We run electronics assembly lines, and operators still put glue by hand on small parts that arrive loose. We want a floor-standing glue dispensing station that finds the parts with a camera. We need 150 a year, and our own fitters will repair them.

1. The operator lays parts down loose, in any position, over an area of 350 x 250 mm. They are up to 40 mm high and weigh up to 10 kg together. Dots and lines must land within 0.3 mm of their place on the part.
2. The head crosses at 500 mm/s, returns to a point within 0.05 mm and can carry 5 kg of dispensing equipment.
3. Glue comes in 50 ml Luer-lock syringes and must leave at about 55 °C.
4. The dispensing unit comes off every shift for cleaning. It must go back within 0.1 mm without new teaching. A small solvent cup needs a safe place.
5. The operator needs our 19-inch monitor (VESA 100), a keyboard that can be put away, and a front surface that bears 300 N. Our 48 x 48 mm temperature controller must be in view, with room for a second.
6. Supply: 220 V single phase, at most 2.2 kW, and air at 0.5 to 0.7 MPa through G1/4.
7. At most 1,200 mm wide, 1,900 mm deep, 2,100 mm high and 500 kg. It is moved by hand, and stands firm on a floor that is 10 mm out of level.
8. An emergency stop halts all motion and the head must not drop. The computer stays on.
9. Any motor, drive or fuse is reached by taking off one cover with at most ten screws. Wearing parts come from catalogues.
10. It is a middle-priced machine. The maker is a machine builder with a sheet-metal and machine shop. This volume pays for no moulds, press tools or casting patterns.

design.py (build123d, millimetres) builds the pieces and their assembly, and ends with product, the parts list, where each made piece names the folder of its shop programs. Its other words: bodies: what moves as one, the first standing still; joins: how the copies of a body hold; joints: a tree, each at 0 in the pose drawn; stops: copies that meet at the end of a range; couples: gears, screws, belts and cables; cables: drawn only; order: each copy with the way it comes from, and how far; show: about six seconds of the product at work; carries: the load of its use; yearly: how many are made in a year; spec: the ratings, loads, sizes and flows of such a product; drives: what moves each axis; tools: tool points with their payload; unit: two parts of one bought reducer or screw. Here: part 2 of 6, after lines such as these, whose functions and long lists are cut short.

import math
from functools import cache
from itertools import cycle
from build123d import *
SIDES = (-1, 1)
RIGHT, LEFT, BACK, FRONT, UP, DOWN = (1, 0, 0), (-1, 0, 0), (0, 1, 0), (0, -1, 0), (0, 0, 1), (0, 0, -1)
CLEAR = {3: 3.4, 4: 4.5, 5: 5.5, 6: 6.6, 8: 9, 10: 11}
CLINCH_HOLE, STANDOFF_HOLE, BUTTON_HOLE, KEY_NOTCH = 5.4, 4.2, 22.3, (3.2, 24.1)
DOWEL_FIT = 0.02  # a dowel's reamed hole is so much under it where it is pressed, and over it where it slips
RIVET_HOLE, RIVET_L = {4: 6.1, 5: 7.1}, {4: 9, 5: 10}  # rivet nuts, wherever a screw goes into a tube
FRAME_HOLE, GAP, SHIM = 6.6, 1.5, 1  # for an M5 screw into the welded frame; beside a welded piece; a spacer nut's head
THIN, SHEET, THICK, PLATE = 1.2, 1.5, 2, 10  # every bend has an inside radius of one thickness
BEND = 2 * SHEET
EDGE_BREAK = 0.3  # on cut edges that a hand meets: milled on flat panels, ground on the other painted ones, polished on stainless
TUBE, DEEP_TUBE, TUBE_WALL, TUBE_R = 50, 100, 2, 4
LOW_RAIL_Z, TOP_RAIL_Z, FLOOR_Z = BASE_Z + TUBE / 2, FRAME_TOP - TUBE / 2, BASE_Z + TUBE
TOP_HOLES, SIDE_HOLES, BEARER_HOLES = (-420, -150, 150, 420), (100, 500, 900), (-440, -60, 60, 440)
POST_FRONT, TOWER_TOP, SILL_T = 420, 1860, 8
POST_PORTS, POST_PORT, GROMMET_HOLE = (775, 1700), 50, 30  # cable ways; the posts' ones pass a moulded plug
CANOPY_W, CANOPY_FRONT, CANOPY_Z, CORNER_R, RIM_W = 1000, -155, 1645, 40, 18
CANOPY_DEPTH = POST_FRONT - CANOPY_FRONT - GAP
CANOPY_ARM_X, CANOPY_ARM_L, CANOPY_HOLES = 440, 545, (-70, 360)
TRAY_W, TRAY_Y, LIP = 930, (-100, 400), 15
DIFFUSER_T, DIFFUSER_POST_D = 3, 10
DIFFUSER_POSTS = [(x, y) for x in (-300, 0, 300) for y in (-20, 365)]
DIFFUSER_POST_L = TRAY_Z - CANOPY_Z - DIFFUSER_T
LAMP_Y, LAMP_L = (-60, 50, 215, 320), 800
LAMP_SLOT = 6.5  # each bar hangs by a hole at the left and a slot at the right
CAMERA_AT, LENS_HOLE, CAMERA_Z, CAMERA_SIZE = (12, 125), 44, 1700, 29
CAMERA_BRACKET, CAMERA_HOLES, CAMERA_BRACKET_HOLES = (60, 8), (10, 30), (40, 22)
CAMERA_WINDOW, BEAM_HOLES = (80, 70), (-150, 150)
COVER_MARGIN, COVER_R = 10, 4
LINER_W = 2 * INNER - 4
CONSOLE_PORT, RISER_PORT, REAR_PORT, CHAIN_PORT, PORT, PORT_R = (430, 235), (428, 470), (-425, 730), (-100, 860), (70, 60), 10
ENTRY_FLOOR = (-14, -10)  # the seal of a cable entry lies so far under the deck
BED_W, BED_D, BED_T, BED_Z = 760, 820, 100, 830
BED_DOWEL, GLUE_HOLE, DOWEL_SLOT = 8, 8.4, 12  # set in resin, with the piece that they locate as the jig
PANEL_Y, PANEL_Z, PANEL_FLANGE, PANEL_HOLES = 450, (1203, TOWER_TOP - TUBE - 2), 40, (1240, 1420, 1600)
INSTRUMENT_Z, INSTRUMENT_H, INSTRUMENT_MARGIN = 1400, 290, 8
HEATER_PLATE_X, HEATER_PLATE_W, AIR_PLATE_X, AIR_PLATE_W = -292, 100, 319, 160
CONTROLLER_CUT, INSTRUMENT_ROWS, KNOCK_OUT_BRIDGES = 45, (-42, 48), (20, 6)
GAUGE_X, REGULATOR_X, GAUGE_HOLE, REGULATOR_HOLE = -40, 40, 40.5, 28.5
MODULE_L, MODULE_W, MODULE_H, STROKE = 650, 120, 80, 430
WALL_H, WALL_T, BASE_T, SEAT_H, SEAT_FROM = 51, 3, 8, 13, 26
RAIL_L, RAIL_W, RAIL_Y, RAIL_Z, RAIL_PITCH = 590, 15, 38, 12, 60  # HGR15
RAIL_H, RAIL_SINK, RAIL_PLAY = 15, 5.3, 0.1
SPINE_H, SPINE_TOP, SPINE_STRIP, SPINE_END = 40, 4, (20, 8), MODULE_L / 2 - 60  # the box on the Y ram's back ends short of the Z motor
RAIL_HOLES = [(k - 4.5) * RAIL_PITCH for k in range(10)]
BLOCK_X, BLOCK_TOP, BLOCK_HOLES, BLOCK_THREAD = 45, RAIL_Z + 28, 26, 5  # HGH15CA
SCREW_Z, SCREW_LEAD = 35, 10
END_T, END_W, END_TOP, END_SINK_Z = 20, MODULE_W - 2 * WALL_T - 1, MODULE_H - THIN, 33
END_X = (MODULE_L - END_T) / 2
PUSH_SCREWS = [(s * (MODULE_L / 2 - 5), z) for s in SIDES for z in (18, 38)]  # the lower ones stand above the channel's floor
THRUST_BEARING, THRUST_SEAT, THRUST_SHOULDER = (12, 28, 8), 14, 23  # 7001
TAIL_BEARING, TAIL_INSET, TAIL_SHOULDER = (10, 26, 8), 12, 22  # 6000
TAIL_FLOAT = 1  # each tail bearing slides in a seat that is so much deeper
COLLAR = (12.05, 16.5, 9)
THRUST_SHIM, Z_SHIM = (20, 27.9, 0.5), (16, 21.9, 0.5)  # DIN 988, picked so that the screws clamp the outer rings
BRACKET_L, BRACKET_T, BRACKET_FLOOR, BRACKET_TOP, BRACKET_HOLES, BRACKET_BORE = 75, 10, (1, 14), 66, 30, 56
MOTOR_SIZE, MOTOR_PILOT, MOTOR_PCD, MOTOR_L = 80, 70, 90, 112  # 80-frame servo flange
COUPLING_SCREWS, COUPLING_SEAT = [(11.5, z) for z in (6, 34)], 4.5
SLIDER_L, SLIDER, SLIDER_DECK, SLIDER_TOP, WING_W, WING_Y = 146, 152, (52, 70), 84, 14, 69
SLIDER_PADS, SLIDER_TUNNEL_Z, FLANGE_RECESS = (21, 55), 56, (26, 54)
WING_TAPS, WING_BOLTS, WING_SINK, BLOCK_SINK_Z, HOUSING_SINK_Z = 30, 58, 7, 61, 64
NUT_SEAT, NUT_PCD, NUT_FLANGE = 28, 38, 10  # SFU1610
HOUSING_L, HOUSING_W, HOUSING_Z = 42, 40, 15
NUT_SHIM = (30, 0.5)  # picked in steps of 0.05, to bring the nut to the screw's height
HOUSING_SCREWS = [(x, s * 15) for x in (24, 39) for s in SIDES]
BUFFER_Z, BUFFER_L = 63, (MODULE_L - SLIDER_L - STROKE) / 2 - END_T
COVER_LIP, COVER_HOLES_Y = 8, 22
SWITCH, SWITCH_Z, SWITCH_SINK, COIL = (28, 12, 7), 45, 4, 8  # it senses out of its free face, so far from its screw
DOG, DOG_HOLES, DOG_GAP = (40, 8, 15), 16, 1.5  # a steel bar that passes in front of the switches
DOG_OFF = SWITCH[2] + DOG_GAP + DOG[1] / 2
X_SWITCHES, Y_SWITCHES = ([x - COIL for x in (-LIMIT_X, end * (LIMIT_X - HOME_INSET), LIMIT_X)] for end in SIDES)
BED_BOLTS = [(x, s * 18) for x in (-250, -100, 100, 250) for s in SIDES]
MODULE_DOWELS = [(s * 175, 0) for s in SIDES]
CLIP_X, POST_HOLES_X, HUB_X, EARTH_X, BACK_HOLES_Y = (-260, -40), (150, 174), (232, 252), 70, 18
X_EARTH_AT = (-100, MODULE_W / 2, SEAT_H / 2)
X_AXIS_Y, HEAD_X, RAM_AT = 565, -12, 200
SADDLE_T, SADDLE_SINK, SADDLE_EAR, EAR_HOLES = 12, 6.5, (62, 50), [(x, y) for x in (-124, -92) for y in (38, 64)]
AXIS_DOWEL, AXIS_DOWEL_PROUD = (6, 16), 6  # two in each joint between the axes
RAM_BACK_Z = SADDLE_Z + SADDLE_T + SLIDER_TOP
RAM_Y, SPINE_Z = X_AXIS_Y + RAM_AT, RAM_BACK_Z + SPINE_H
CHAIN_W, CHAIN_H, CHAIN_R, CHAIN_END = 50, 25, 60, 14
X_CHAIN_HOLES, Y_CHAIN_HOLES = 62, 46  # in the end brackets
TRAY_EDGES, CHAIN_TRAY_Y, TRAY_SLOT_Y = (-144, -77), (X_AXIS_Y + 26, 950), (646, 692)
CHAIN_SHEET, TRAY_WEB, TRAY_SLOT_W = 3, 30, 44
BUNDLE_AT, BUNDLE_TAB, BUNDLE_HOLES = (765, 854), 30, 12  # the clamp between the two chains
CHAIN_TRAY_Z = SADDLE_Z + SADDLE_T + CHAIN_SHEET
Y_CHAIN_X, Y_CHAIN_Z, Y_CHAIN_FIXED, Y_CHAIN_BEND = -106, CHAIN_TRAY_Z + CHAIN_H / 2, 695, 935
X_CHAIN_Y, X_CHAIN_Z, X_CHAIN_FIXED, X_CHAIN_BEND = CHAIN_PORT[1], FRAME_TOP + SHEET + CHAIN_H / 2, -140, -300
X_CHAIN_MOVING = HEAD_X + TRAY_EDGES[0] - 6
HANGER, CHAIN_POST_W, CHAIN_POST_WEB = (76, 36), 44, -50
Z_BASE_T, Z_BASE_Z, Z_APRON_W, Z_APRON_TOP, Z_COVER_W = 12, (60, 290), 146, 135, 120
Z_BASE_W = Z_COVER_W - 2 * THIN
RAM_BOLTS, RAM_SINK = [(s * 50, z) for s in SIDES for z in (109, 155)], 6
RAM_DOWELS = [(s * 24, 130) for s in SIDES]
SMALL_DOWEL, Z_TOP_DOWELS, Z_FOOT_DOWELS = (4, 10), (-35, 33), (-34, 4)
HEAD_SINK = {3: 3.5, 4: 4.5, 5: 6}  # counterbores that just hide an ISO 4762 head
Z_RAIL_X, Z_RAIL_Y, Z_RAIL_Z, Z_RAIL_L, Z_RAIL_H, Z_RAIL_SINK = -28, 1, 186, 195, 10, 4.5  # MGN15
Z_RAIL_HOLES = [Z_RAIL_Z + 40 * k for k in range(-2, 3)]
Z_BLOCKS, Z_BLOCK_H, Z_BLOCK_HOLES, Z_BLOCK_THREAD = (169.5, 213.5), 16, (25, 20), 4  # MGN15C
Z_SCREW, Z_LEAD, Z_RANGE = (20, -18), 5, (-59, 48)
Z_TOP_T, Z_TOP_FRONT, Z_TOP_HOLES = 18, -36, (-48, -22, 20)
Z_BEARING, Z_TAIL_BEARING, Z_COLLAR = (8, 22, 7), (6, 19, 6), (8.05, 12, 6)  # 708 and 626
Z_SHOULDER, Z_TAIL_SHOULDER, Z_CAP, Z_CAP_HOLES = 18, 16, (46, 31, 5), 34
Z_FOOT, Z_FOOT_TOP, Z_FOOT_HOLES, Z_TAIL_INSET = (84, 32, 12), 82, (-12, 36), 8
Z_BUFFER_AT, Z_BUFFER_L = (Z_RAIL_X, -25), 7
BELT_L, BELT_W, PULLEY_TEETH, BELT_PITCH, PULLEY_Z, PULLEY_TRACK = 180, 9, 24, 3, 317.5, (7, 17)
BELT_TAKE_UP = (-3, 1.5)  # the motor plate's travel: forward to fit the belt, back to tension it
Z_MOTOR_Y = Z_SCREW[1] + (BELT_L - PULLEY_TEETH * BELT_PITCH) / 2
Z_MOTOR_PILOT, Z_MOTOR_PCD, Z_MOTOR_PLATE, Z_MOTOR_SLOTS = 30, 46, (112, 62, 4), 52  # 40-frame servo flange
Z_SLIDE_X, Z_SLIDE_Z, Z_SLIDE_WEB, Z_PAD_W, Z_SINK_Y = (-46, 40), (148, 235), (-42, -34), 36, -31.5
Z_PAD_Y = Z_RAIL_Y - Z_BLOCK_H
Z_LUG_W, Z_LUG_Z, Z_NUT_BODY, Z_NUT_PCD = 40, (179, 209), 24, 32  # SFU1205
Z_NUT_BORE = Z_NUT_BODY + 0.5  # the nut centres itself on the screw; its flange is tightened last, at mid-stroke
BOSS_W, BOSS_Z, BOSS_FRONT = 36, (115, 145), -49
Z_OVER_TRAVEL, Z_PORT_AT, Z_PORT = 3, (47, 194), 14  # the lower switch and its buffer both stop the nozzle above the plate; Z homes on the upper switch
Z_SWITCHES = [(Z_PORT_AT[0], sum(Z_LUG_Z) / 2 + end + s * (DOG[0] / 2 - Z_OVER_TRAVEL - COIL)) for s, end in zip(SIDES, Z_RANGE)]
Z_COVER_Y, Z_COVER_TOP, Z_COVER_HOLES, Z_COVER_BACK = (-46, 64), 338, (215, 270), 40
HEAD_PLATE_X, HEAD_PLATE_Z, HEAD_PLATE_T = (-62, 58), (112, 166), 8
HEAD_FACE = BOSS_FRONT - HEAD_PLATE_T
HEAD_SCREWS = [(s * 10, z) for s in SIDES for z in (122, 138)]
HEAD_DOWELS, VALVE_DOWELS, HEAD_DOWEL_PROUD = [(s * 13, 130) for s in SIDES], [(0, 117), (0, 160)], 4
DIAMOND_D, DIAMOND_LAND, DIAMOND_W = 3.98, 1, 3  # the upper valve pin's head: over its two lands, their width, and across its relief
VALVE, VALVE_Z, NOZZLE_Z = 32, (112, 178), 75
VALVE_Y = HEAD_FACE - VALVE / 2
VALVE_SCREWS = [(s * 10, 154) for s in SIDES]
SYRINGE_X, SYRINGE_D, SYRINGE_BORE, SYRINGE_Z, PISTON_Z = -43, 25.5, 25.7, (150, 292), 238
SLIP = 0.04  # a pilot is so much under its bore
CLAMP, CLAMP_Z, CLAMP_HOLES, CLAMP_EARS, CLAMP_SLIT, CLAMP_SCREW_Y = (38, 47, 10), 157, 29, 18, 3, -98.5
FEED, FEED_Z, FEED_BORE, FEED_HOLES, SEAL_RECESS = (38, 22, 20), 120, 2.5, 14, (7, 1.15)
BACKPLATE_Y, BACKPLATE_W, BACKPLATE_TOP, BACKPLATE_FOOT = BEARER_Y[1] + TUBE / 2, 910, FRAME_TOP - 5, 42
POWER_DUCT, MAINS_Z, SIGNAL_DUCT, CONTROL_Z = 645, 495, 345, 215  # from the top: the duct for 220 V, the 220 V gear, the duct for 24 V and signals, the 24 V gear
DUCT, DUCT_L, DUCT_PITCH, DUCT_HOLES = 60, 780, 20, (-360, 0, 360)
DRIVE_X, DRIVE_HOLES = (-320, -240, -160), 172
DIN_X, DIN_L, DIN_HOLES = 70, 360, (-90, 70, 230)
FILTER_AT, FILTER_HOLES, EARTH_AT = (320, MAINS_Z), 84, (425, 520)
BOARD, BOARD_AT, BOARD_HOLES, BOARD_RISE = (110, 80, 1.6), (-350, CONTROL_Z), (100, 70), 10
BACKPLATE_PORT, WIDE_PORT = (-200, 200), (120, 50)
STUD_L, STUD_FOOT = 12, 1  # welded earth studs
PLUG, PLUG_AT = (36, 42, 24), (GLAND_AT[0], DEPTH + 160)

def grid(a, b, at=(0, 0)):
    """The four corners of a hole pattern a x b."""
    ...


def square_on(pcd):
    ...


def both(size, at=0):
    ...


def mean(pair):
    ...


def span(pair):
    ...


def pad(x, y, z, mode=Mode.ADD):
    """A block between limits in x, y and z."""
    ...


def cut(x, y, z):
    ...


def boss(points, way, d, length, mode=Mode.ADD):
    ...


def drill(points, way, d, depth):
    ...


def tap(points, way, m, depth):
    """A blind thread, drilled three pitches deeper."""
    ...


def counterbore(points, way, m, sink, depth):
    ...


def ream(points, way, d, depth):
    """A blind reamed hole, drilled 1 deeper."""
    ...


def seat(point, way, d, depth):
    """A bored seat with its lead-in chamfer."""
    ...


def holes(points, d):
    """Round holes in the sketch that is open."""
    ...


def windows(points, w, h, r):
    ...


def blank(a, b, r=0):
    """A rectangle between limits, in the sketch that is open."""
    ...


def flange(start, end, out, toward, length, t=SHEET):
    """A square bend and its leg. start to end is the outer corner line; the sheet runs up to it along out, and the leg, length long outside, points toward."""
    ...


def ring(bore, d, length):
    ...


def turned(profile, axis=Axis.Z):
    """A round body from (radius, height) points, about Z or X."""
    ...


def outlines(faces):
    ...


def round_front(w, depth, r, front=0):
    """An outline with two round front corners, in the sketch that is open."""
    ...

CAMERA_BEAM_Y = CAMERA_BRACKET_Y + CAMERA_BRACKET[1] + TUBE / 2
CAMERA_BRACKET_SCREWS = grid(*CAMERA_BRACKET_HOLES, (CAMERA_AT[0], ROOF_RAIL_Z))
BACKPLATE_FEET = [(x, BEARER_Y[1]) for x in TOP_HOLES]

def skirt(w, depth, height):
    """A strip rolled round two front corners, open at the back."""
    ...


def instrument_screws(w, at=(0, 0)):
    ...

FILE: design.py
@cache
def make_air_plate(polished=True):
    with BuildPart() as plate:
        with BuildSketch(Plane.XZ):
            RectangleRounded(AIR_PLATE_W, INSTRUMENT_H, COVER_R)
            holes(instrument_screws(AIR_PLATE_W), CLEAR[4])
            holes([(GAUGE_X, z) for z in INSTRUMENT_ROWS], GAUGE_HOLE)
            holes([(REGULATOR_X, z) for z in INSTRUMENT_ROWS], REGULATOR_HOLE)
        extrude(amount=SHEET)
        if polished:
            chamfer(outlines(plate.faces().sort_by(Axis.Y)[:1]), EDGE_BREAK)
    return plate.part


CANOPY_SCREWS = [(s * CANOPY_ARM_X, y) for s in SIDES for y in CANOPY_HOLES]
LAMP_SCREWS = [(x, y) for y in LAMP_Y for x in both(LAMP_L - 20)]
LIGHT_TRAY_SCREWS = CANOPY_SCREWS + [(x, CAMERA_BEAM_Y) for x in BEAM_HOLES]


@cache
def make_canopy_fascia():
    with BuildPart() as fascia:
        skirt(CANOPY_W, CANOPY_DEPTH, TOWER_TOP - CANOPY_Z - SHEET)
    return fascia.part


@cache
def make_canopy_top():
    with BuildPart() as top:
        with BuildSketch():
            round_front(CANOPY_W, CANOPY_DEPTH, CORNER_R, CANOPY_FRONT)
            holes(CANOPY_SCREWS, FRAME_HOLE)
        extrude(amount=SHEET)
    return top.part


@cache
def make_canopy_rim():
    """Its underside is at head height: the edge is broken along the front and both sides, and round the diffuser."""
    with BuildPart() as rim:
        with BuildSketch():
            round_front(CANOPY_W, CANOPY_DEPTH, CORNER_R, CANOPY_FRONT)
            blank(both(LINER_W), (POST_FRONT - RIM_W, PANEL_Y - THICK))
            with BuildSketch(mode=Mode.SUBTRACT):
                blank(both(CANOPY_W - 2 * RIM_W), (CANOPY_FRONT + RIM_W, POST_FRONT - RIM_W / 2), CORNER_R - RIM_W)
        extrude(amount=SHEET)
        chamfer(rim.edges().group_by(Axis.Z)[0].filter_by(lambda edge: edge.center().Y < POST_FRONT - RIM_W / 4), EDGE_BREAK)
    return rim.part


@cache
def make_diffuser():
    with BuildPart() as diffuser:
        with BuildSketch():
            blank(both(CANOPY_W - 2 * RIM_W - 2), (CANOPY_FRONT + RIM_W + 1, POST_FRONT - RIM_W / 2 - 1), CORNER_R - RIM_W - 1)
            holes(DIFFUSER_POSTS, CLEAR[5])  # wide, as acrylic grows with warmth
            holes([CAMERA_AT], LENS_HOLE)
        extrude(amount=DIFFUSER_T)
    return diffuser.part


@cache
def make_diffuser_post():
    with BuildPart() as post:
        boss([(0, 0, 0)], UP, DIFFUSER_POST_D, DIFFUSER_POST_L)
        tap([(0, 0, 0)], UP, 4, 11)
        tap([(0, 0, DIFFUSER_POST_L)], DOWN, 4, 11)
    return post.part


@cache
def make_light_tray():
    """It goes up over the camera without touching it."""
    with BuildPart() as tray:
        with BuildSketch():
            blank(both(TRAY_W), (TRAY_Y[0] + BEND, TRAY_Y[1] - BEND))
            holes(LIGHT_TRAY_SCREWS, FRAME_HOLE)
            holes(DIFFUSER_POSTS + LAMP_SCREWS[::2], CLEAR[4])
            with Locations(*LAMP_SCREWS[1::2]):
                SlotOverall(LAMP_SLOT, CLEAR[4], mode=Mode.SUBTRACT)
            windows([CAMERA_AT], *CAMERA_WINDOW, COVER_R)
        extrude(amount=SHEET)
        for s, y in zip(SIDES, TRAY_Y):
            flange((-TRAY_W / 2, y, SHEET), (TRAY_W / 2, y, SHEET), (0, s, 0), DOWN, LIP)
    return tray.part


@cache
def make_camera_bracket():
    """A plate on the camera beam; the play on its four screws sets the camera plumb."""
    w, t = CAMERA_BRACKET
    with BuildPart() as bracket:
        with BuildSketch(Plane.XZ):
            blank(both(w, CAMERA_AT[0]), (CAMERA_Z, TOWER_TOP - TUBE_R), COVER_R)
            holes(CAMERA_BRACKET_SCREWS, FRAME_HOLE)
            holes([(CAMERA_AT[0], CAMERA_Z + z) for z in CAMERA_HOLES], CLEAR[3])
        extrude(amount=-t)
    return bracket.part


# X and Y modules

RAIL_SCREWS = [(x, s * RAIL_Y) for s in SIDES for x in RAIL_HOLES]
END_SCREWS = [(sx * END_X, sy * RAIL_Y) for sx in SIDES for sy in SIDES]
BLOCKS = [(sx * BLOCK_X, sy * RAIL_Y) for sy in SIDES for sx in SIDES]
BLOCK_SCREWS = [p for at in BLOCKS for p in grid(BLOCK_HOLES, BLOCK_HOLES, at)]
BRACKET_SCREWS = grid(BRACKET_HOLES, BRACKET_HOLES, (0, SCREW_Z))
MOTOR_SCREWS = [(y, SCREW_Z + z) for y, z in square_on(MOTOR_PCD)]
NUT_SCREWS = [(y, SCREW_Z + z) for y, z in square_on(NUT_PCD)]
COVER_SCREWS = grid(2 * END_X, 2 * COVER_HOLES_Y)
THRUST_X = THRUST_SEAT - MODULE_L / 2  # the ball screw's shoulder
TAIL_X = MODULE_L / 2 - TAIL_INSET
DOG_Y = MODULE_W / 2 + DOG_OFF
MOTOR_X = -MODULE_L / 2 - BRACKET_L


def module_section(under=0):
    """The extruded channel, from the +y edge inward and out to the -y edge; under is the z of its underside."""
    outer, inner = MODULE_W / 2, MODULE_W / 2 - WALL_T
    half = [(outer, under), (outer, WALL_H), (inner, WALL_H), (inner, SEAT_H), (SEAT_FROM, SEAT_H), (SEAT_FROM, BASE_T)]
    return half + [(-y, z) for y, z in reversed(half)]


def spine_hollow():
    """The void of the ram's box, whose top is thicker along its row of threads."""
    inner, top, strip = MODULE_W / 2 - WALL_T, SPINE_TOP - SPINE_H, SPINE_STRIP[1] - SPINE_H
    near, far = both(SPINE_STRIP[0], BACK_HOLES_Y)
    return [(inner, 0), (-inner, 0), (-inner, top), (near, top), (near, strip), (far, strip), (far, top), (inner, top)]


def rail_seats():
    """Two grooves from end to end. Each locates an HGR15 rail and the keys of both bearing blocks, so that rails and screw have one datum."""
    with BuildSketch(Plane.XY.offset(RAIL_Z), mode=Mode.PRIVATE) as seats:
        with Locations(*[(0, s * RAIL_Y) for s in SIDES]):
            RectangleRounded(MODULE_L + 14, RAIL_W + RAIL_PLAY, 5.5)
    return seats.sketch


def module_seats(switches):
    """What both bases have cut into their channel."""
    extrude(rail_seats(), amount=SEAT_H - RAIL_Z, mode=Mode.SUBTRACT)
    drill([(x, y, 0) for x, y in RAIL_SCREWS], UP, 4, SEAT_H)
    drill([(x, y, 0) for x, y in END_SCREWS], UP, 6, SEAT_H)
    drill([(x, MODULE_W / 2, SWITCH_Z) for x in switches], FRONT, 3, WALL_T)
    drill([(x, -MODULE_W / 2, z) for x, z in PUSH_SCREWS], BACK, 4, WALL_T)


@cache
def make_x_base():
    """Its underside is faced, and bare of paint. A hole and a slot take the bed's dowels."""
    hole, slot = MODULE_DOWELS
    with BuildPart() as base:
        with BuildSketch(Plane.YZ):
            Polygon(*module_section(), align=None)
        extrude(amount=MODULE_L / 2, both=True)
        module_seats(X_SWITCHES)
        drill([(x, y, 0) for x, y in BED_BOLTS], UP, CLEAR[6], BASE_T)
        drill([(*hole, 0)], UP, BED_DOWEL + DOWEL_FIT, BASE_T)
        with BuildSketch(), Locations(slot):
            SlotOverall(DOWEL_SLOT, BED_DOWEL + DOWEL_FIT)
        extrude(amount=BASE_T, mode=Mode.SUBTRACT)
        tap([X_EARTH_AT], FRONT, 5, 11)
    return base.part


@cache
def make_y_base():
    """The same channel with a closed box on its back, for the 495 that it overhangs."""
    with BuildPart() as base:
        with BuildSketch(Plane.YZ):
            Polygon(*module_section(-SPINE_H), align=None)
            Polygon(*spine_hollow(), align=None, mode=Mode.SUBTRACT)
        extrude(amount=MODULE_L / 2, both=True)
        cut((SPINE_END, MODULE_L / 2), both(MODULE_W), (-SPINE_H, 0))
        module_seats(Y_SWITCHES)
        drill([(x, BACK_HOLES_Y, -SPINE_H) for x in (*CLIP_X, *POST_HOLES_X, *HUB_X, EARTH_X)], UP, 5, SPINE_STRIP[1])
    return base.part


END_UNDER = SEAT_H + 1


def end_block(outward):
    """What both ends share: it stands on two keys in the rails' grooves, where set screws push it to the datum side, and carries the cover and a buffer."""
    with BuildSketch(Plane.YZ) as face:
        blank(both(END_W), (END_UNDER, END_TOP))
        for s in SIDES:
            blank(both(RAIL_W, s * RAIL_Y), (RAIL_Z, END_UNDER))
    extrude(face.sketch, amount=END_T / 2, both=True)
    counterbore([(0, s * RAIL_Y, END_TOP) for s in SIDES], DOWN, 6, END_TOP - END_SINK_Z, END_TOP)
    tap([(0, s * COVER_HOLES_Y, END_TOP) for s in SIDES], DOWN, 4, 9)
    tap([(-outward * END_T / 2, 0, BUFFER_Z)], (outward, 0, 0), 4, 9)


@cache
def make_drive_block():
    with BuildPart() as block:
        end_block(-1)
        seat((-END_T / 2, 0, SCREW_Z), RIGHT, THRUST_BEARING[1], THRUST_SEAT)  # H7 for the 7001 pair
        drill([(-END_T / 2, 0, SCREW_Z)], RIGHT, THRUST_SHOULDER, END_T)
        tap([(-END_T / 2, y, z) for y, z in BRACKET_SCREWS], RIGHT, 5, 12)
    return block.part


@cache
def make_end_block():
    with BuildPart() as block:
        end_block(1)
        seat((END_T / 2, 0, SCREW_Z), LEFT, TAIL_BEARING[1], TAIL_INSET + TAIL_FLOAT)  # H7 for the 6000 bearing
        drill([(END_T / 2, 0, SCREW_Z)], LEFT, TAIL_SHOULDER, END_T)
        tap([(END_T / 2, x, RAM_BACK_Z - BED_Z - z) for x, z in RAM_BOLTS], LEFT, 6, 12)
        ream([(END_T / 2, x, RAM_BACK_Z - BED_Z - z) for x, z in RAM_DOWELS], LEFT, AXIS_DOWEL[0] - DOWEL_FIT, AXIS_DOWEL[1] - AXIS_DOWEL_PROUD)
    return block.part


@cache
def make_motor_bracket():
    """Open at the top and sides. Its inner wall clamps the thrust bearings, and is centred by the outer one. The coupling takes up what the two seats are out of line."""
    low, floor = BRACKET_FLOOR
    with BuildPart() as bracket:
        with BuildSketch(Plane.XZ):
            blank((-BRACKET_L, 0), (low, floor))
            blank((-BRACKET_T, 0), (low, BRACKET_TOP))
            blank((-BRACKET_L, BRACKET_T - BRACKET_L), both(MOTOR_SIZE, SCREW_Z))
        extrude(amount=MOTOR_SIZE / 2, both=True)
        seat((0, 0, SCREW_Z), LEFT, THRUST_BEARING[1], 2 * THRUST_BEARING[2] + THRUST_SHIM[2] - THRUST_SEAT)
        drill([(0, 0, SCREW_Z)], LEFT, THRUST_SHOULDER, BRACKET_T)
        drill([(0, y, z) for y, z in BRACKET_SCREWS], LEFT, CLEAR[5], BRACKET_T)
        seat((-BRACKET_L, 0, SCREW_Z), RIGHT, MOTOR_PILOT, 3.5)  # H7 for the 80-frame servo's pilot
        drill([(-BRACKET_L, 0, SCREW_Z)], RIGHT, BRACKET_BORE, BRACKET_T + 1)
        drill([(-BRACKET_L, y, z) for y, z in MOTOR_SCREWS if z > SCREW_Z], RIGHT, 6, BRACKET_T)
        tap([(-BRACKET_L, y, z) for y, z in MOTOR_SCREWS if z < SCREW_Z], RIGHT, 6, 12)
    return bracket.part


@cache
def make_slider():
    """Its wings come out through the side slots and rise past the cover."""
    under, deck = SLIDER_DECK
    with BuildPart() as slider:
        with BuildSketch(Plane.YZ):
            blank(both(SLIDER), (under, SLIDER_TOP))
            blank(both(2 * SLIDER_PADS[1]), (BLOCK_TOP, under))
            with BuildSketch(mode=Mode.SUBTRACT):
                blank(both(SLIDER - 2 * WING_W), (deck, SLIDER_TOP))
                blank(both(2 * SLIDER_PADS[0]), (BLOCK_TOP, SLIDER_TUNNEL_Z))
        extrude(amount=SLIDER_L / 2, both=True)
        with BuildSketch(Plane.XY.offset(BLOCK_TOP)):
            RectangleRounded(*FLANGE_RECESS, 5.5)
        extrude(amount=SLIDER_TUNNEL_Z - BLOCK_TOP, mode=Mode.SUBTRACT)
        counterbore([(x, y, deck) for x, y in BLOCK_SCREWS], DOWN, 4, deck - BLOCK_SINK_Z, deck)
        counterbore([(x, y, deck) for x, y in HOUSING_SCREWS], DOWN, 5, deck - HOUSING_SINK_Z, deck)
        tap([(x, y, SLIDER_TOP) for x, y in grid(2 * WING_TAPS, 2 * WING_Y)], DOWN, 6, 13)
        counterbore([(x, y, under) for x, y in grid(2 * WING_BOLTS, 2 * WING_Y)], UP, 6, WING_SINK, SLIDER_TOP)
        ream([(0, s * WING_Y, SLIDER_TOP) for s in SIDES], DOWN, AXIS_DOWEL[0] + DOWEL_FIT, AXIS_DOWEL_PROUD + 1)
        tap([(x, DOG_Y, under) for x in both(DOG_HOLES)], UP, 3, 6)
    return slider.part


@cache
def make_nut_housing():
    """Its screws are tightened with the slider run up to the drive end, so that the ball screw itself lines it up."""
    face, top = NUT_FLANGE / 2, SLIDER_TUNNEL_Z - NUT_SHIM[1]
    with BuildPart() as housing:
        with BuildSketch(Plane.YZ.offset(face)):
            blank(both(HOUSING_W), (HOUSING_Z, top))
        extrude(amount=HOUSING_L)
        seat((face, 0, SCREW_Z), RIGHT, NUT_SEAT, HOUSING_L)  # H7 for the SFU1610 nut
        tap([(face, y, z) for y, z in NUT_SCREWS], RIGHT, 5, 11.5)
        tap([(x, y, top) for x, y in HOUSING_SCREWS], DOWN, 5, 9)
    return housing.part


@cache
def make_nut_shim():
    length, t = NUT_SHIM
    end = NUT_FLANGE / 2 + HOUSING_L
    with BuildPart() as shim:
        with BuildSketch():
            blank((end - length, end), both(HOUSING_W), 1)
            holes(HOUSING_SCREWS, CLEAR[5])
        extrude(amount=-t)
    return shim.part


@cache
def make_switch_dog():
    with BuildPart() as dog:
        Box(*DOG)
        drill([(x, 0, DOG[2] / 2) for x in both(DOG_HOLES)], DOWN, CLEAR[3], DOG[2])
    return dog.part


@cache
def make_module_cover():
    with BuildPart() as cover:
        with BuildSketch():
            Rectangle(MODULE_L, MODULE_W - 4 * THIN)
            holes(COVER_SCREWS, CLEAR[4])
        extrude(amount=-THIN)
        for s in SIDES:
            flange((-MODULE_L / 2, s * MODULE_W / 2, 0), (MODULE_L / 2, s * MODULE_W / 2, 0), (0, s, 0), DOWN, COVER_LIP, THIN)
    return cover.part


@cache
def make_bearing_collar():
    with BuildPart() as collar:
        ring(*COLLAR)
    return collar.part


X_DOWELS, Y_DOWELS = [(0, s * WING_Y) for s in SIDES], [(s * WING_Y, 0) for s in SIDES]


@cache
def make_saddle():
    """Joins the two sliders crosswise. Its four dowel holes, reamed in one set-up, make Y square to X. Its ear carries the chain tray."""
    ear_w, ear_d = SADDLE_EAR
    with BuildPart() as saddle:
        with BuildSketch() as outline:
            Rectangle(SLIDER, SLIDER)
            blank((-SLIDER / 2 - ear_w, 0), (SLIDER / 2 - ear_d, SLIDER / 2))
            fillet(outline.vertices().sort_by_distance((-SLIDER / 2, SLIDER / 2 - ear_d, 0))[0], 10)
            holes(grid(2 * WING_Y, 2 * WING_BOLTS), 6)
            holes(EAR_HOLES, 5)
            holes(X_DOWELS + Y_DOWELS, AXIS_DOWEL[0] - DOWEL_FIT)
        extrude(amount=SADDLE_T)
        counterbore([(x, y, SADDLE_T) for x, y in grid(2 * WING_TAPS, 2 * WING_Y)], DOWN, 6, SADDLE_SINK, SADDLE_T)
    return saddle.part


Y_CHAIN_FEET = [(x, Y_CHAIN_FIXED + CHAIN_END) for x in both(Y_CHAIN_HOLES, Y_CHAIN_X)]
X_CHAIN_HEADS = [(X_CHAIN_MOVING - CHAIN_END - HEAD_X, y) for y in both(X_CHAIN_HOLES, X_CHAIN_Y)]
BUNDLE_SCREWS = [(BUNDLE_AT[0], z) for z in both(BUNDLE_HOLES, BUNDLE_AT[1])]
X_CHAIN_TOP = X_CHAIN_Z + 2 * CHAIN_R + CHAIN_H / 2
Y_CHAIN_TOP = Y_CHAIN_Z + 2 * CHAIN_R + CHAIN_H / 2


@cache
def make_chain_tray():
    """The Y chain lies on it. Its web deepens behind the X module, and reaches down to clamp the leads and to tow the X chain."""
    (left, right), t = TRAY_EDGES, CHAIN_SHEET
    hanger, drop = both(HANGER[0], X_CHAIN_Y), CHAIN_TRAY_Z - X_CHAIN_TOP
    with BuildPart() as tray:
        with BuildSketch():
            blank((left + 2 * t, right), CHAIN_TRAY_Y)
            holes([(x, X_AXIS_Y + y) for x, y in EAR_HOLES], CLEAR[5])
            holes(Y_CHAIN_FEET, CLEAR[4])
            windows([(Y_CHAIN_X, mean(TRAY_SLOT_Y))], TRAY_SLOT_W, span(TRAY_SLOT_Y), PORT_R)
        extrude(amount=-t)
        flange((left, CHAIN_TRAY_Y[0], 0), (left, CHAIN_TRAY_Y[1], 0), LEFT, DOWN, LIP, t)
        pad((left, left + t), (X_AXIS_Y + MODULE_W / 2 + t, CHAIN_TRAY_Y[1]), (-TRAY_WEB, -LIP))
        pad((left, left + t), hanger, (2 * t - drop, -TRAY_WEB))
        pad((left, left + t), both(BUNDLE_TAB, BUNDLE_AT[0]), (BUNDLE_AT[1] - BUNDLE_HOLES - CHAIN_TRAY_Z, -TRAY_WEB))
        drill([(left, y, z - CHAIN_TRAY_Z) for y, z in BUNDLE_SCREWS], RIGHT, CLEAR[4], t)
        flange((left + t, hanger[0], -drop), (left + t, hanger[1], -drop), DOWN, LEFT, HANGER[1], t)
        drill([(x, y, -drop) for x, y in X_CHAIN_HEADS], UP, CLEAR[4], t)
    return tray.part


@cache
def make_chain_post():
    """Stands on the ram's back and tows the Y chain."""
    y, t = both(CHAIN_POST_W), CHAIN_SHEET
    top = Y_CHAIN_TOP + t - SPINE_Z
    with BuildPart() as post:
        with BuildSketch():
            blank((CHAIN_POST_WEB + 2 * t, -6), y)
            holes([(-BACK_HOLES_Y, v) for v in both(span(POST_HOLES_X))], CLEAR[5])
        extrude(amount=t)
        flange((CHAIN_POST_WEB, y[0], 0), (CHAIN_POST_WEB, y[1], 0), LEFT, UP, top - 2 * t, t)
        flange((CHAIN_POST_WEB + t, y[0], top), (CHAIN_POST_WEB + t, y[1], top), UP, LEFT, CHAIN_POST_WEB - Y_CHAIN_X + 34, t)
        drill([(x, 0, top) for x in both(Y_CHAIN_HOLES, Y_CHAIN_X)], DOWN, CLEAR[4], t)
    return post.part


# Z unit and head

Z_BLOCK_SCREWS = [p for z in Z_BLOCKS for p in grid(*Z_BLOCK_HOLES, (Z_RAIL_X, z))]
Z_NUT_SCREWS = [(Z_SCREW[0] + x, Z_SCREW[1] + y) for x, y in square_on(Z_NUT_PCD)]
Z_CAP_SCREWS = [(x, Z_SCREW[1]) for x in both(Z_CAP_HOLES, Z_SCREW[0])]
Z_MOTOR_SCREWS = square_on(Z_MOTOR_PCD)[::3]
Z_PLATE_SCREWS = [(x, Z_BASE_T / 2) for x in both(Z_MOTOR_SLOTS, Z_SCREW[0])]
Z_FOOT_Z = Z_FOOT_TOP - Z_FOOT[2] / 2
CLAMP_SCREWS = [(x, CLAMP_Z) for x in both(CLAMP_HOLES, SYRINGE_X)]
FEED_SCREWS = [(y, FEED_Z) for y in both(FEED_HOLES, VALVE_Y)]

@cache
def make_z_base():
    low, high = Z_BASE_Z
    with BuildPart() as base:
        with BuildSketch(Plane.XZ) as outline:
            blank(both(Z_BASE_W), Z_BASE_Z)
            blank(both(Z_APRON_W), (low, Z_APRON_TOP - 7))
            fillet([v for v in outline.vertices() if abs(v.X) < Z_APRON_W / 2 - 1 and v.Y < high - 1], 6.5)
        extrude(amount=-Z_BASE_T)
        with BuildSketch(Plane.XZ), Locations((Z_RAIL_X, Z_RAIL_Z)):
            RectangleRounded(RAIL_W + RAIL_PLAY, Z_RAIL_L + 9, 4.5)  # locates an MGN15 rail
        extrude(amount=-Z_RAIL_Y, mode=Mode.SUBTRACT)
        counterbore([(x, 0, z) for x, z in RAM_BOLTS], BACK, 6, RAM_SINK, Z_BASE_T)
        ream([(x, Z_BASE_T, z) for x, z in RAM_DOWELS], FRONT, AXIS_DOWEL[0] + DOWEL_FIT, AXIS_DOWEL_PROUD + 1)
        drill([(x, 0, Z_FOOT_Z) for x in Z_FOOT_DOWELS], BACK, SMALL_DOWEL[0] - DOWEL_FIT, Z_BASE_T)
        ream([(x, Z_BASE_T / 2, high) for x in Z_TOP_DOWELS], DOWN, SMALL_DOWEL[0] - DOWEL_FIT, SMALL_DOWEL[1] / 2)
        drill([(Z_RAIL_X, 0, z) for z in Z_RAIL_HOLES] + [(x, 0, z) for x, z in Z_SWITCHES], BACK, 3, Z_BASE_T)
        drill([(Z_PORT_AT[0], 0, Z_PORT_AT[1])], BACK, Z_PORT, Z_BASE_T)
        counterbore([(x, Z_BASE_T, Z_FOOT_Z) for x in Z_FOOT_HOLES], FRONT, 4, HEAD_SINK[4], Z_BASE_T)
        tap([(x, Z_BASE_T / 2, high) for x in Z_TOP_HOLES], DOWN, 5, 10)
        for s in SIDES:
            tap([(s * Z_BASE_W / 2, Z_BASE_T / 2, z) for z in Z_COVER_HOLES], (-s, 0, 0), 3, 6)
    return base.part


@cache
def make_z_top():
    with BuildPart() as top:
        with BuildSketch():
            blank(both(Z_BASE_W - 1), (Z_TOP_FRONT, Z_BASE_T), 2)
        extrude(amount=Z_TOP_T)
        seat((*Z_SCREW, 0), UP, Z_BEARING[1], 2 * Z_BEARING[2] + Z_SHIM[2])  # H7 for the 708 pair
        drill([(*Z_SCREW, 0)], UP, Z_SHOULDER, Z_TOP_T)
        tap([(x, y, 0) for x, y in Z_CAP_SCREWS], UP, 3, 8)
        tap([(*Z_BUFFER_AT, 0)], UP, 4, 9)
        ream([(x, Z_BASE_T / 2, 0) for x in Z_TOP_DOWELS], UP, SMALL_DOWEL[0] + DOWEL_FIT, SMALL_DOWEL[1] / 2 + 1)
        counterbore([(x, Z_BASE_T / 2, Z_TOP_T) for x in Z_TOP_HOLES], DOWN, 5, HEAD_SINK[5], Z_TOP_T)
        tap([(x, y, Z_TOP_T) for x, y in Z_PLATE_SCREWS], DOWN, 4, 10)
    return top.part


@cache
def make_z_foot():
    w, d, t = Z_FOOT
    with BuildPart() as foot:
        with BuildSketch():
            blank(both(w), (-d, 0), 2)
        extrude(amount=-t)
        seat((*Z_SCREW, 0), DOWN, Z_TAIL_BEARING[1], Z_TAIL_INSET + TAIL_FLOAT)  # H7 for the 626 bearing
        drill([(*Z_SCREW, 0)], DOWN, Z_TAIL_SHOULDER, t)
        drill([(*Z_BUFFER_AT, 0)], DOWN, 4, t)
        tap([(x, 0, -t / 2) for x in Z_FOOT_HOLES], FRONT, 4, 10)
        ream([(x, 0, -t / 2) for x in Z_FOOT_DOWELS], FRONT, SMALL_DOWEL[0] + DOWEL_FIT, SMALL_DOWEL[1] / 2 + 1)
    return foot.part


@cache
def make_z_slide():
    """A web with the pad for the guide blocks and the lug for the ball nut behind, and the boss for the head in front."""
    front, back = Z_SLIDE_WEB
    with BuildPart() as slide:
        with BuildSketch(Plane.XZ.offset(-back)):
            blank(Z_SLIDE_X, (BOSS_Z[0], Z_SLIDE_Z[1]))
        extrude(amount=back - front)
        pad(both(Z_PAD_W, Z_RAIL_X), (back, Z_PAD_Y), Z_SLIDE_Z)
        pad(both(Z_LUG_W, Z_SCREW[0]), (back, -2), Z_LUG_Z)
        pad(both(BOSS_W), (BOSS_FRONT, front), BOSS_Z)
        counterbore([(x, front, z) for x, z in Z_BLOCK_SCREWS], BACK, 3, Z_SINK_Y - front, Z_PAD_Y - front)
        drill([(x, BOSS_FRONT, z) for x, z in HEAD_SCREWS], BACK, 4, back - BOSS_FRONT)
        ream([(x, BOSS_FRONT, z) for x, z in HEAD_DOWELS], BACK, SMALL_DOWEL[0] + DOWEL_FIT, HEAD_DOWEL_PROUD + 1)
        drill([(*Z_SCREW, Z_LUG_Z[1])], DOWN, Z_NUT_BORE, span(Z_LUG_Z))  # clears the SFU1205 nut's body
        tap([(x, y, Z_LUG_Z[1]) for x, y in Z_NUT_SCREWS], DOWN, 4, 11.5)
        tap([(Z_SLIDE_X[1], -DOG_OFF, z) for z in both(DOG_HOLES, mean(Z_LUG_Z))], LEFT, 3, 6)
    return slide.part


@cache
def make_z_motor_plate():
    """Slides on its slots to tension the belt, and guards it from below."""
    w, d, t = Z_MOTOR_PLATE
    with BuildPart() as plate:
        with BuildSketch():
            blank(both(w, -Z_SCREW[0]), (24 - d, 24), COVER_R)
            holes([(0, 0)], Z_MOTOR_PILOT + 0.3)
            holes(Z_MOTOR_SCREWS, 4)
            with Locations(*[(x - Z_SCREW[0], y - Z_MOTOR_Y - mean(BELT_TAKE_UP)) for x, y in Z_PLATE_SCREWS]):
                SlotCenterToCenter(span(BELT_TAKE_UP), CLEAR[4], rotation=90, mode=Mode.SUBTRACT)
        extrude(amount=t)
    return plate.part


@cache
def make_z_bearing_cap():
    w, d, t = Z_CAP
    with BuildPart() as cap:
        with BuildSketch():
            RectangleRounded(w, d, COVER_R)
            holes([(0, 0)], Z_SHOULDER)
            holes([(x, 0) for x in both(Z_CAP_HOLES)], CLEAR[3])
        extrude(amount=-t)
    return cap.part


@cache
def make_z_collar():
    with BuildPart() as collar:
        ring(*Z_COLLAR)
    return collar.part


@cache
def make_z_cover():
    front, back = Z_COVER_Y
    half, bend = Z_COVER_W / 2, 2 * THIN
    with BuildPart() as cover:
        with BuildSketch(Plane.XZ.offset(-front)):
            blank(both(Z_COVER_W - 2 * bend), (Z_APRON_TOP, Z_COVER_TOP - bend))
            windows([(0, Z_APRON_TOP)], BOSS_W + 4, 2 * (BOSS_Z[1] + Z_RANGE[1] + 3 - Z_APRON_TOP), THICK)
        extrude(amount=-THIN)
        flange((bend - half, front, Z_COVER_TOP), (half - bend, front, Z_COVER_TOP), UP, BACK, back - front - bend, THIN)
        flange((bend - half, back, Z_COVER_TOP), (half - bend, back, Z_COVER_TOP), BACK, DOWN, Z_COVER_BACK, THIN)
        for s in SIDES:
            flange((s * half, front, Z_APRON_TOP), (s * half, front, Z_COVER_TOP - bend), (s, 0, 0), BACK, back - front, THIN)
        cut(both(Z_COVER_W), (Z_BASE_T - 1, back), (Z_APRON_TOP, RAM_BACK_Z - BED_Z + 2))  # clears the ram
        drill([(-half, Z_BASE_T / 2, z) for z in Z_COVER_HOLES], RIGHT, CLEAR[3], Z_COVER_W)
    return cover.part


@cache
def make_head_plate():
    """Two dowels place it on the slide; a third and a diamond pin bring the valve back to its place after cleaning."""
    with BuildPart() as plate:
        with BuildSketch(Plane.XZ):
            blank(HEAD_PLATE_X, HEAD_PLATE_Z, 3)
            holes(VALVE_SCREWS, 4)
            holes(HEAD_DOWELS + VALVE_DOWELS, SMALL_DOWEL[0] - DOWEL_FIT)
        extrude(amount=HEAD_PLATE_T)
        counterbore([(x, -HEAD_PLATE_T, z) for x, z in HEAD_SCREWS], BACK, 4, HEAD_SINK[4], HEAD_PLATE_T)
        counterbore([(x, 0, z) for x, z in CLAMP_SCREWS], FRONT, 3, HEAD_SINK[3], HEAD_PLATE_T)
    return plate.part


@cache
def make_syringe_clamp():
    """A slit collar; one screw across the slit draws it onto the barrel."""
    w, d, t = CLAMP
    back, ears = HEAD_FACE - VALVE_Y, CLAMP_EARS
    with BuildPart() as clamp:
        with BuildSketch() as outline:
            Circle(w / 2)
            blank(both(w), (0, w))
            blank(both(ears), (back - d, 0))
            with BuildSketch(mode=Mode.SUBTRACT):
                blank(both(w), (back, w))
            fillet([v for v in outline.vertices() if back - d < v.Y < -1], 4.5)
            holes([(0, 0)], SYRINGE_BORE)
            with BuildSketch(mode=Mode.SUBTRACT):
                blank(both(CLAMP_SLIT), (back - d, 0))
        extrude(amount=t / 2, both=True)
        tap([(x, back, 0) for x in both(CLAMP_HOLES)], FRONT, 3, 6.5)
        drill([(0, CLAMP_SCREW_Y - VALVE_Y, 0)], LEFT, CLEAR[4], ears)
        drill([(0, CLAMP_SCREW_Y - VALVE_Y, 0)], RIGHT, 4, ears)
    return clamp.part


@cache
def make_feed_block():
    """Leads the glue from the Luer adapter to the valve's side port, where an O-ring seals it."""
    w, d, h = FEED
    inlet = SYRINGE_X + VALVE / 2
    with BuildPart() as block:
        with BuildSketch(Plane.YZ):
            RectangleRounded(d, h, 2)
            holes([(y, 0) for y in both(FEED_HOLES)], CLEAR[3])
        extrude(amount=-w)
        drill([(0, 0, 0)], LEFT, FEED_BORE, 2 - inlet)
        drill([(0, 0, 0)], LEFT, *SEAL_RECESS)  # O-ring 4 x 1.5, squeezed 23%
        tap([(inlet, 0, h / 2)], DOWN, 6, 8)
    return block.part


# Cabinet inside

DRIVE_SCREWS = [(x, z) for x in DRIVE_X for z in both(DRIVE_HOLES, MAINS_Z)]
DIN_SCREWS = [(x, z) for z in (MAINS_Z, CONTROL_Z) for x in DIN_HOLES]
DUCT_SCREWS = [(x, z) for z in (POWER_DUCT, SIGNAL_DUCT) for x in DUCT_HOLES]
FILTER_SCREWS = [(FILTER_AT[0], z) for z in both(FILTER_HOLES, FILTER_AT[1])]
GEAR_SCREWS = DRIVE_SCREWS + DIN_SCREWS + FILTER_SCREWS + DUCT_SCREWS
BOARD_SCREWS = grid(*BOARD_HOLES, BOARD_AT)


@cache
def make_backplate():
    foot = FLOOR_Z + SHEET
    with BuildPart() as plate:
        with BuildSketch(Plane.XZ):
            blank(both(BACKPLATE_W), (foot + 2 * THICK, BACKPLATE_TOP))
            holes([(x, TOP_RAIL_Z) for x in BEARER_HOLES], FRAME_HOLE)
            holes(GEAR_SCREWS, CLINCH_HOLE)
            holes([EARTH_AT], CLEAR[5])
            holes(BOARD_SCREWS, STANDOFF_HOLE)
            windows([BACKPLATE_PORT], *WIDE_PORT, PORT_R)
        extrude(amount=-THICK)
        flange((-BACKPLATE_W / 2, THICK, foot), (BACKPLATE_W / 2, THICK, foot), DOWN, FRONT, BACKPLATE_FOOT, THICK)
        drill([(x, y - BACKPLATE_Y, foot) for x, y in BACKPLATE_FEET], UP, FRAME_HOLE, THICK)
    return plate.part


@cache
def make_interface_board():
    w, h, t = BOARD
    with BuildPart() as board:
        with BuildSketch():
            Rectangle(w, h)
            holes(grid(*BOARD_HOLES), 3.2)
        extrude(amount=t)
    return board.part


# Standard parts

def hexagon(af, z, height, mode=Mode.ADD):
    with BuildSketch(Plane.XY.offset(z)) as outline:
        RegularPolygon(af / 2, 6, major_radius=False)
    extrude(outline.sketch, amount=height, mode=mode)


@cache
def cap_screw(m, length):
    head, key = {3: (5.5, 2.5), 4: (7, 3), 5: (8.5, 4), 6: (10, 5), 8: (13, 6), 10: (16, 8)}[m]
    with BuildPart() as screw:
        turned([(0, -length), (m / 2, -length), (m / 2, 0), (head / 2, 0), (head / 2, 0.9 * m), (0.45 * head, m), (0, m)])
        hexagon(key, 0.45 * m, m, Mode.SUBTRACT)
    return screw.part


@cache
def button_screw(m, length):
    (head, key), high = {3: (5.7, 2), 4: (7.6, 2.5), 5: (9.5, 3), 8: (14, 5)}[m], 0.55 * m
    with BuildPart() as screw:
        turned([(0, -length), (m / 2, -length), (m / 2, 0), (head / 2, 0), (head / 2, 0.15 * high), (0.42 * head, 0.55 * high), (0.22 * head, high), (0, high)])
        hexagon(key, 0.35 * high, high, Mode.SUBTRACT)
    return screw.part


@cache
def set_screw(m, length):
    with BuildPart() as screw:
        turned([(0, -length), (0.38 * m, -length), (m / 2, 0.12 * m - length), (m / 2, 0), (0, 0)])
        hexagon(m / 2, -m / 2, m, Mode.SUBTRACT)
    return screw.part


@cache
def hex_nut(m, af, height):
    with BuildPart() as nut:
        hexagon(af, 0, height)
        drill([(0, 0, 0)], UP, m, height)
    return nut.part


@cache
def washer(bore, d, t):
    with BuildPart() as disc:
        ring(bore, d, t)
    return disc.part


@cache
def pin(d, length):
    with BuildPart() as rod:
        boss([(0, 0, 0)], UP, d, length)
    return rod.part


@cache
def dowel(d, length):
    r, c = d / 2, d / 10
    with BuildPart() as rod:
        turned([(0, 0), (r - c, 0), (r, c), (r, length - c), (r - c, length), (0, length)])
    return rod.part


@cache
def diamond_pin():
    """A round shank and a relieved head. It is pressed in with its lands (on x) square to the line to the round dowel."""
    (d, length), r = SMALL_DOWEL, DIAMOND_D / 2
    shank, c = length - HEAD_DOWEL_PROUD, d / 10
    with BuildPart() as rod:
        turned([(0, 0), (d / 2 - c, 0), (d / 2, c), (d / 2, shank), (r, shank), (r, length - c), (r - c, length), (0, length)])
        with BuildSketch(Plane.XY.offset(shank)):
            Circle(d)
            Polygon((r, DIAMOND_LAND / 2), (0, DIAMOND_W / 2), (-r, DIAMOND_LAND / 2), (-r, -DIAMOND_LAND / 2), (0, -DIAMOND_W / 2), (r, -DIAMOND_LAND / 2), align=None, mode=Mode.SUBTRACT)
        extrude(amount=HEAD_DOWEL_PROUD, mode=Mode.SUBTRACT)
    return rod.part


@cache
def circlip(groove, d, t):
    with BuildPart() as clip:
        ring(groove, d, t)
        cut((0, d), both(0.15 * groove), (0, t))
    return clip.part


@cache
def grommet(t, hole=GROMMET_HOLE):
    """Its groove takes a wall from z = 0 to t."""
    r = hole / 2
    with BuildPart() as bush:
        turned([(r - 2.5, -2), (r + 2, -2), (r + 2, 0), (r, 0), (r, t), (r + 0.6, t), (r - 1, t + 3), (r - 2.5, t + 3)])
    return bush.part


@cache
def edge_grommet(w, d, t):
    """Lines a port in a sheet from z = 0 to t: a lip above, a bead below."""
    with BuildPart() as bush:
        for out, z, height in ((0.6, -2, 2), (0, 0, t), (2, t, 2)):
            with BuildSketch(Plane.XY.offset(z)):
                RectangleRounded(w + 2 * out, d + 2 * out, PORT_R + out)
                windows([(0, 0)], w - 4, d - 4, PORT_R - 2)
            extrude(amount=height)
    return bush.part


@cache
def cable_entry(ways):
    """A cup that seals a deck port. It comes in halves, which close round the leads and grip each in a way (x, y, d) of its own."""
    (w, d), (under, floor) = PORT, ENTRY_FLOOR
    with BuildPart() as entry:
        add(edge_grommet(w, d, SHEET))
        with BuildSketch(Plane.XY.offset(floor)):
            RectangleRounded(w, d, PORT_R)
            windows([(0, 0)], w - 4, d - 4, PORT_R - 2)
        extrude(amount=-floor)
        with BuildSketch(Plane.XY.offset(under)):
            RectangleRounded(w, d, PORT_R)
            for x, y, lead in ways:
                holes([(x, y)], lead)
        extrude(amount=floor - under)
    return entry.part


RIVET_THREAD_Z = -TUBE_WALL - 1


@cache
def rivet_nut(m):
    """As set: flush with the tube at z = 0, and bulged behind its wall."""
    # Its thin head, which sinks into the hole's edge, is not drawn
    r, end, z = RIVET_HOLE[m] / 2, -RIVET_L[m], RIVET_THREAD_Z
    with BuildPart() as nut:
        turned([(m / 2, end), (r, end), (r, z), (r + 1, z), (r + 1, -TUBE_WALL), (r, -TUBE_WALL), (r, 0), (m / 2 + 0.1, 0), (m / 2 + 0.1, z), (m / 2, z)])
    return nut.part


@cache
def spacer_nut():
    """An M5 rivet nut whose flat head stands between the tube and the sheet."""
    with BuildPart() as nut:
        add(rivet_nut(5))
        ring(5.2, 10, SHIM)
    return nut.part


@cache
def weld_stud():
    with BuildPart() as stud:
        turned([(0, 0), (3.25, 0), (3.25, STUD_FOOT), (2.5, STUD_FOOT), (2.5, STUD_L), (0, STUD_L)])
    return stud.part


@cache
def mains_plug():
    """Lies on the floor; the cord comes in at y = 0."""
    w, d, h = PLUG
    with BuildPart() as plug:
        with BuildSketch():
            blank(both(w), (0, d), 6)
        extrude(amount=h)
        for x, z, length in ((-8, 8, 18), (8, 8, 18), (0, 17, 21)):
            pad(both(1.5, x), (d, d + length), both(6.3, z))
    return plug.part


LUG_L, LUG_T = 16, 0.8


@cache
def earth_lug():
    with BuildPart() as lug:
        ring(5.3, 10, LUG_T)
        pad((4, 10), both(4.5), (0, LUG_T))
        boss([(9, 0, 2.5)], RIGHT, 4.8, LUG_L - 9)
    return lug.part


@cache
def clinch_nut():
    with BuildPart() as nut:
        turned([(2, -0.9), (2.7, -0.9), (2.7, 0), (3.95, 0), (3.95, 2), (2, 2)])
    return nut.part


@cache
def o_ring(bore, cord):
    with BuildPart() as seal:
        Torus((bore + cord) / 2, cord / 2)
    return seal.part


def inner_ring(bearing):
    bore, d, width = bearing
    return washer(bore, bore + 0.32 * (d - bore), width)


def outer_ring(bearing):
    bore, d, width = bearing
    return washer(bore + 0.32 * (d - bore) + 0.2, d, width)


@cache
def gland():
    with BuildPart() as body:
        turned([(4.5, -8), (8, -8), (8, 0), (7.6, 0), (7.6, 5.5), (10.6, 5.5), (10.6, 19), (7.6, 25), (4.5, 25)])
        hexagon(19, 0, 3.5)
        drill([(0, 0, -8)], UP, 9, 33)
    return body.part


# Bought units, drawn to their catalogue sizes

@cache
def guide_rail(length, height, stations, m, sink):
    with BuildPart() as rail:
        with BuildSketch(Plane.YZ):
            blank(both(RAIL_W), (0, height))
            holes([(s * RAIL_W / 2, height - 3.2) for s in SIDES], 2.4)
        extrude(amount=length / 2, both=True)
        drill([(x, 0, height) for x in stations], DOWN, CLEAR[m], height)
        drill([(x, 0, height) for x in stations], DOWN, 1.5 * m + 1.5, sink)
    return rail.part


@cache
def guide_block(length, width, top, rail_height, pattern, m, depth):
    """A ball block with a wiper cap at each end; z = 0 is the rail's underside."""
    with BuildPart() as block:
        pad(both(0.66 * length), both(width), (4.3, top))
        pad(both(length), both(width - 1), (4.3, top - 0.6))
        cut(both(length), both(RAIL_W + 0.06), (0, rail_height + 0.03))
        for s in SIDES:
            boss([(-length / 2, s * RAIL_W / 2, rail_height - 3.2)], RIGHT, 2.34, length)
        drill([(x, y, top) for x, y in grid(*pattern)], DOWN, m, depth)
    return block.part


@cache
def ball_screw():
    """1610, with BK12 and BF12 ends."""
    nose, groove = THRUST_X - 34, TAIL_X + TAIL_BEARING[2]
    with BuildPart() as screw:
        turned([(0, nose - 20), (5, nose - 20), (5, nose), (6, nose), (6, THRUST_X), (8, THRUST_X), (8, TAIL_X), (5, TAIL_X),
                (5, groove), (4.8, groove), (4.8, groove + 1.1), (5, groove + 1.1), (5, groove + 3), (0, groove + 3)], Axis.X)
    return screw.part


@cache
def ball_nut(d, body, flange_d, flats, length, pcd, m):
    """Flange on z = 0, body below."""
    with BuildPart() as nut:
        with BuildSketch():
            Circle(flange_d / 2)
            Rectangle(flange_d, flats, mode=Mode.INTERSECT)
            holes(square_on(pcd), CLEAR[m])
        extrude(amount=NUT_FLANGE)
        boss([(0, 0, 0)], DOWN, body - SLIP, length - NUT_FLANGE)
        drill([(0, 0, NUT_FLANGE)], DOWN, d + 0.06, length)
    return nut.part


Z_TAIL_Z = Z_FOOT_TOP - Z_TAIL_INSET


@cache
def z_ball_screw():
    """1205, with a flat for the pulley's set screw."""
    shoulder, neck, top = Z_BASE_Z[1], PULLEY_Z, PULLEY_Z + 16
    with BuildPart() as screw:
        turned([(0, Z_TAIL_Z - 2), (3, Z_TAIL_Z - 2), (3, Z_TAIL_Z - 0.8), (2.85, Z_TAIL_Z - 0.8), (2.85, Z_TAIL_Z), (3, Z_TAIL_Z), (3, Z_TAIL_Z + 6),
            (4.5, Z_TAIL_Z + 6),
                (4.5, Z_FOOT_TOP), (6, Z_FOOT_TOP), (6, shoulder), (4, shoulder), (4, neck), (3, neck), (3, top), (0, top)])
        cut((2.5, 4), both(6), (neck, top))
    return screw.part


@cache
def locknut(m, d, height):
    with BuildPart() as nut:
        with BuildSketch():
            Circle(d / 2)
            Rectangle(0.86 * d, 0.86 * d, mode=Mode.INTERSECT)
            holes([(0, 0)], m)
        extrude(amount=height)
    return nut.part


@cache
def coupling():
    """Two slit clamping hubs and a disc pack."""
    with BuildPart() as body:
        turned([(7, 0), (17, 0), (17, 14), (14, 14), (14, 16), (17, 16), (17, 24), (14, 24), (14, 26), (17, 26), (17, 40), (5, 40), (5, 22), (7, 22)])
        for x, z in COUPLING_SCREWS:
            cut((0, 17), both(1.5), both(12, z))
            drill([(x, COUPLING_SEAT, z)], BACK, 6, 17)
            drill([(x, 0, z)], BACK, CLEAR[3], 17)
            drill([(x, 0, z)], FRONT, 3, 17)
    return body.part


MOTOR_PLUGS = dict(motor=22, brake=42, encoder=62)


@cache
def servo_case(size, length, spigot, pcd, m, shaft, plugs):
    """Flange on z = 0, shaft up; its plugs face +y."""
    flange_t, cap = size / 10, 0.28 * length
    with BuildPart() as case:
        with BuildSketch():
            RectangleRounded(size, size, size / 16)
            holes(square_on(pcd), CLEAR[m])
        extrude(amount=-flange_t)
        for inset, z, depth in ((0, -flange_t, length - flange_t - cap), (2, cap - length, cap)):
            with BuildSketch(Plane.XY.offset(z)):
                RectangleRounded(size - inset, size - inset, size / 16)
                windows(grid(size, size), 2 * (size / 2 - pcd / math.sqrt(8) + m + 0.5), 2 * (size / 2 - pcd / math.sqrt(8) + m + 0.5), m)
            extrude(amount=-depth)
        boss([(0, 0, 0)], UP, spigot - SLIP, 3 if size > 40 else 2.5)
        for plug in plugs:
            pad(both(16), (size / 2 - 1, size / 2 + 9), both(14, -MOTOR_PLUGS[plug]))
        drill([(0, 0, 3)], DOWN, shaft + 0.06, 17)
        drill([(0, 0, -14)], DOWN, 0.5 * size + 0.6, length - cap - 18)
    return case.part


@cache
def servo_rotor(size, length, shaft, reach, flat):
    with BuildPart() as rotor:
        boss([(0, 0, reach)], DOWN, shaft, reach + 15)
        boss([(0, 0, -15)], DOWN, 0.5 * size, 0.72 * length - 20)
        if flat:
            cut((shaft / 2 - 0.5, shaft), both(shaft), (reach - 16, reach))
    return rotor.part


PULLEY_D = PULLEY_TEETH * BELT_PITCH / math.pi - 0.76


@cache
def pulley(bore):
    """HTD 3M, hub below, two flanges."""
    low, high = PULLEY_TRACK
    with BuildPart() as wheel:
        turned([(bore / 2, 0), (9, 0), (9, low - 1), (13, low - 1), (13, low), (PULLEY_D / 2, low), (PULLEY_D / 2, high), (13, high), (13, high + 1),
            (bore / 2, high + 1)])
        with BuildSketch(Plane.XY.offset(low)), PolarLocations(PULLEY_D / 2 - 0.3, PULLEY_TEETH):
            Circle(0.9)
        extrude(amount=high - low, mode=Mode.SUBTRACT)
        drill([(0, 0, 3)], RIGHT, 3, 9)
    return wheel.part


@cache
def belt():
    centres = Z_MOTOR_Y - Z_SCREW[1]
    with BuildPart() as loop:
        with BuildSketch():
            SlotCenterToCenter(centres, PULLEY_D + 2.4, rotation=90)
            SlotCenterToCenter(centres, PULLEY_D, rotation=90, mode=Mode.SUBTRACT)
        extrude(amount=BELT_W / 2, both=True)
    return loop.part


@cache
def buffer(d, length):
    with BuildPart() as stop:
        turned([(0, -7), (2, -7), (2, 0), (d / 2, 0), (d / 2, length - 1), (d / 2 - 1, length), (0, length)])
    return stop.part


@cache
def proximity_switch():
    """The shallow round recess on its face marks the coil."""
    length, w, t = SWITCH
    with BuildPart() as switch:
        with BuildSketch():
            RectangleRounded(length, w, 1)
        extrude(amount=t)
        counterbore([(0, 0, t)], DOWN, 3, SWITCH_SINK, t)
        drill([(COIL, 0, t)], DOWN, 7, 0.2)
    return switch.part
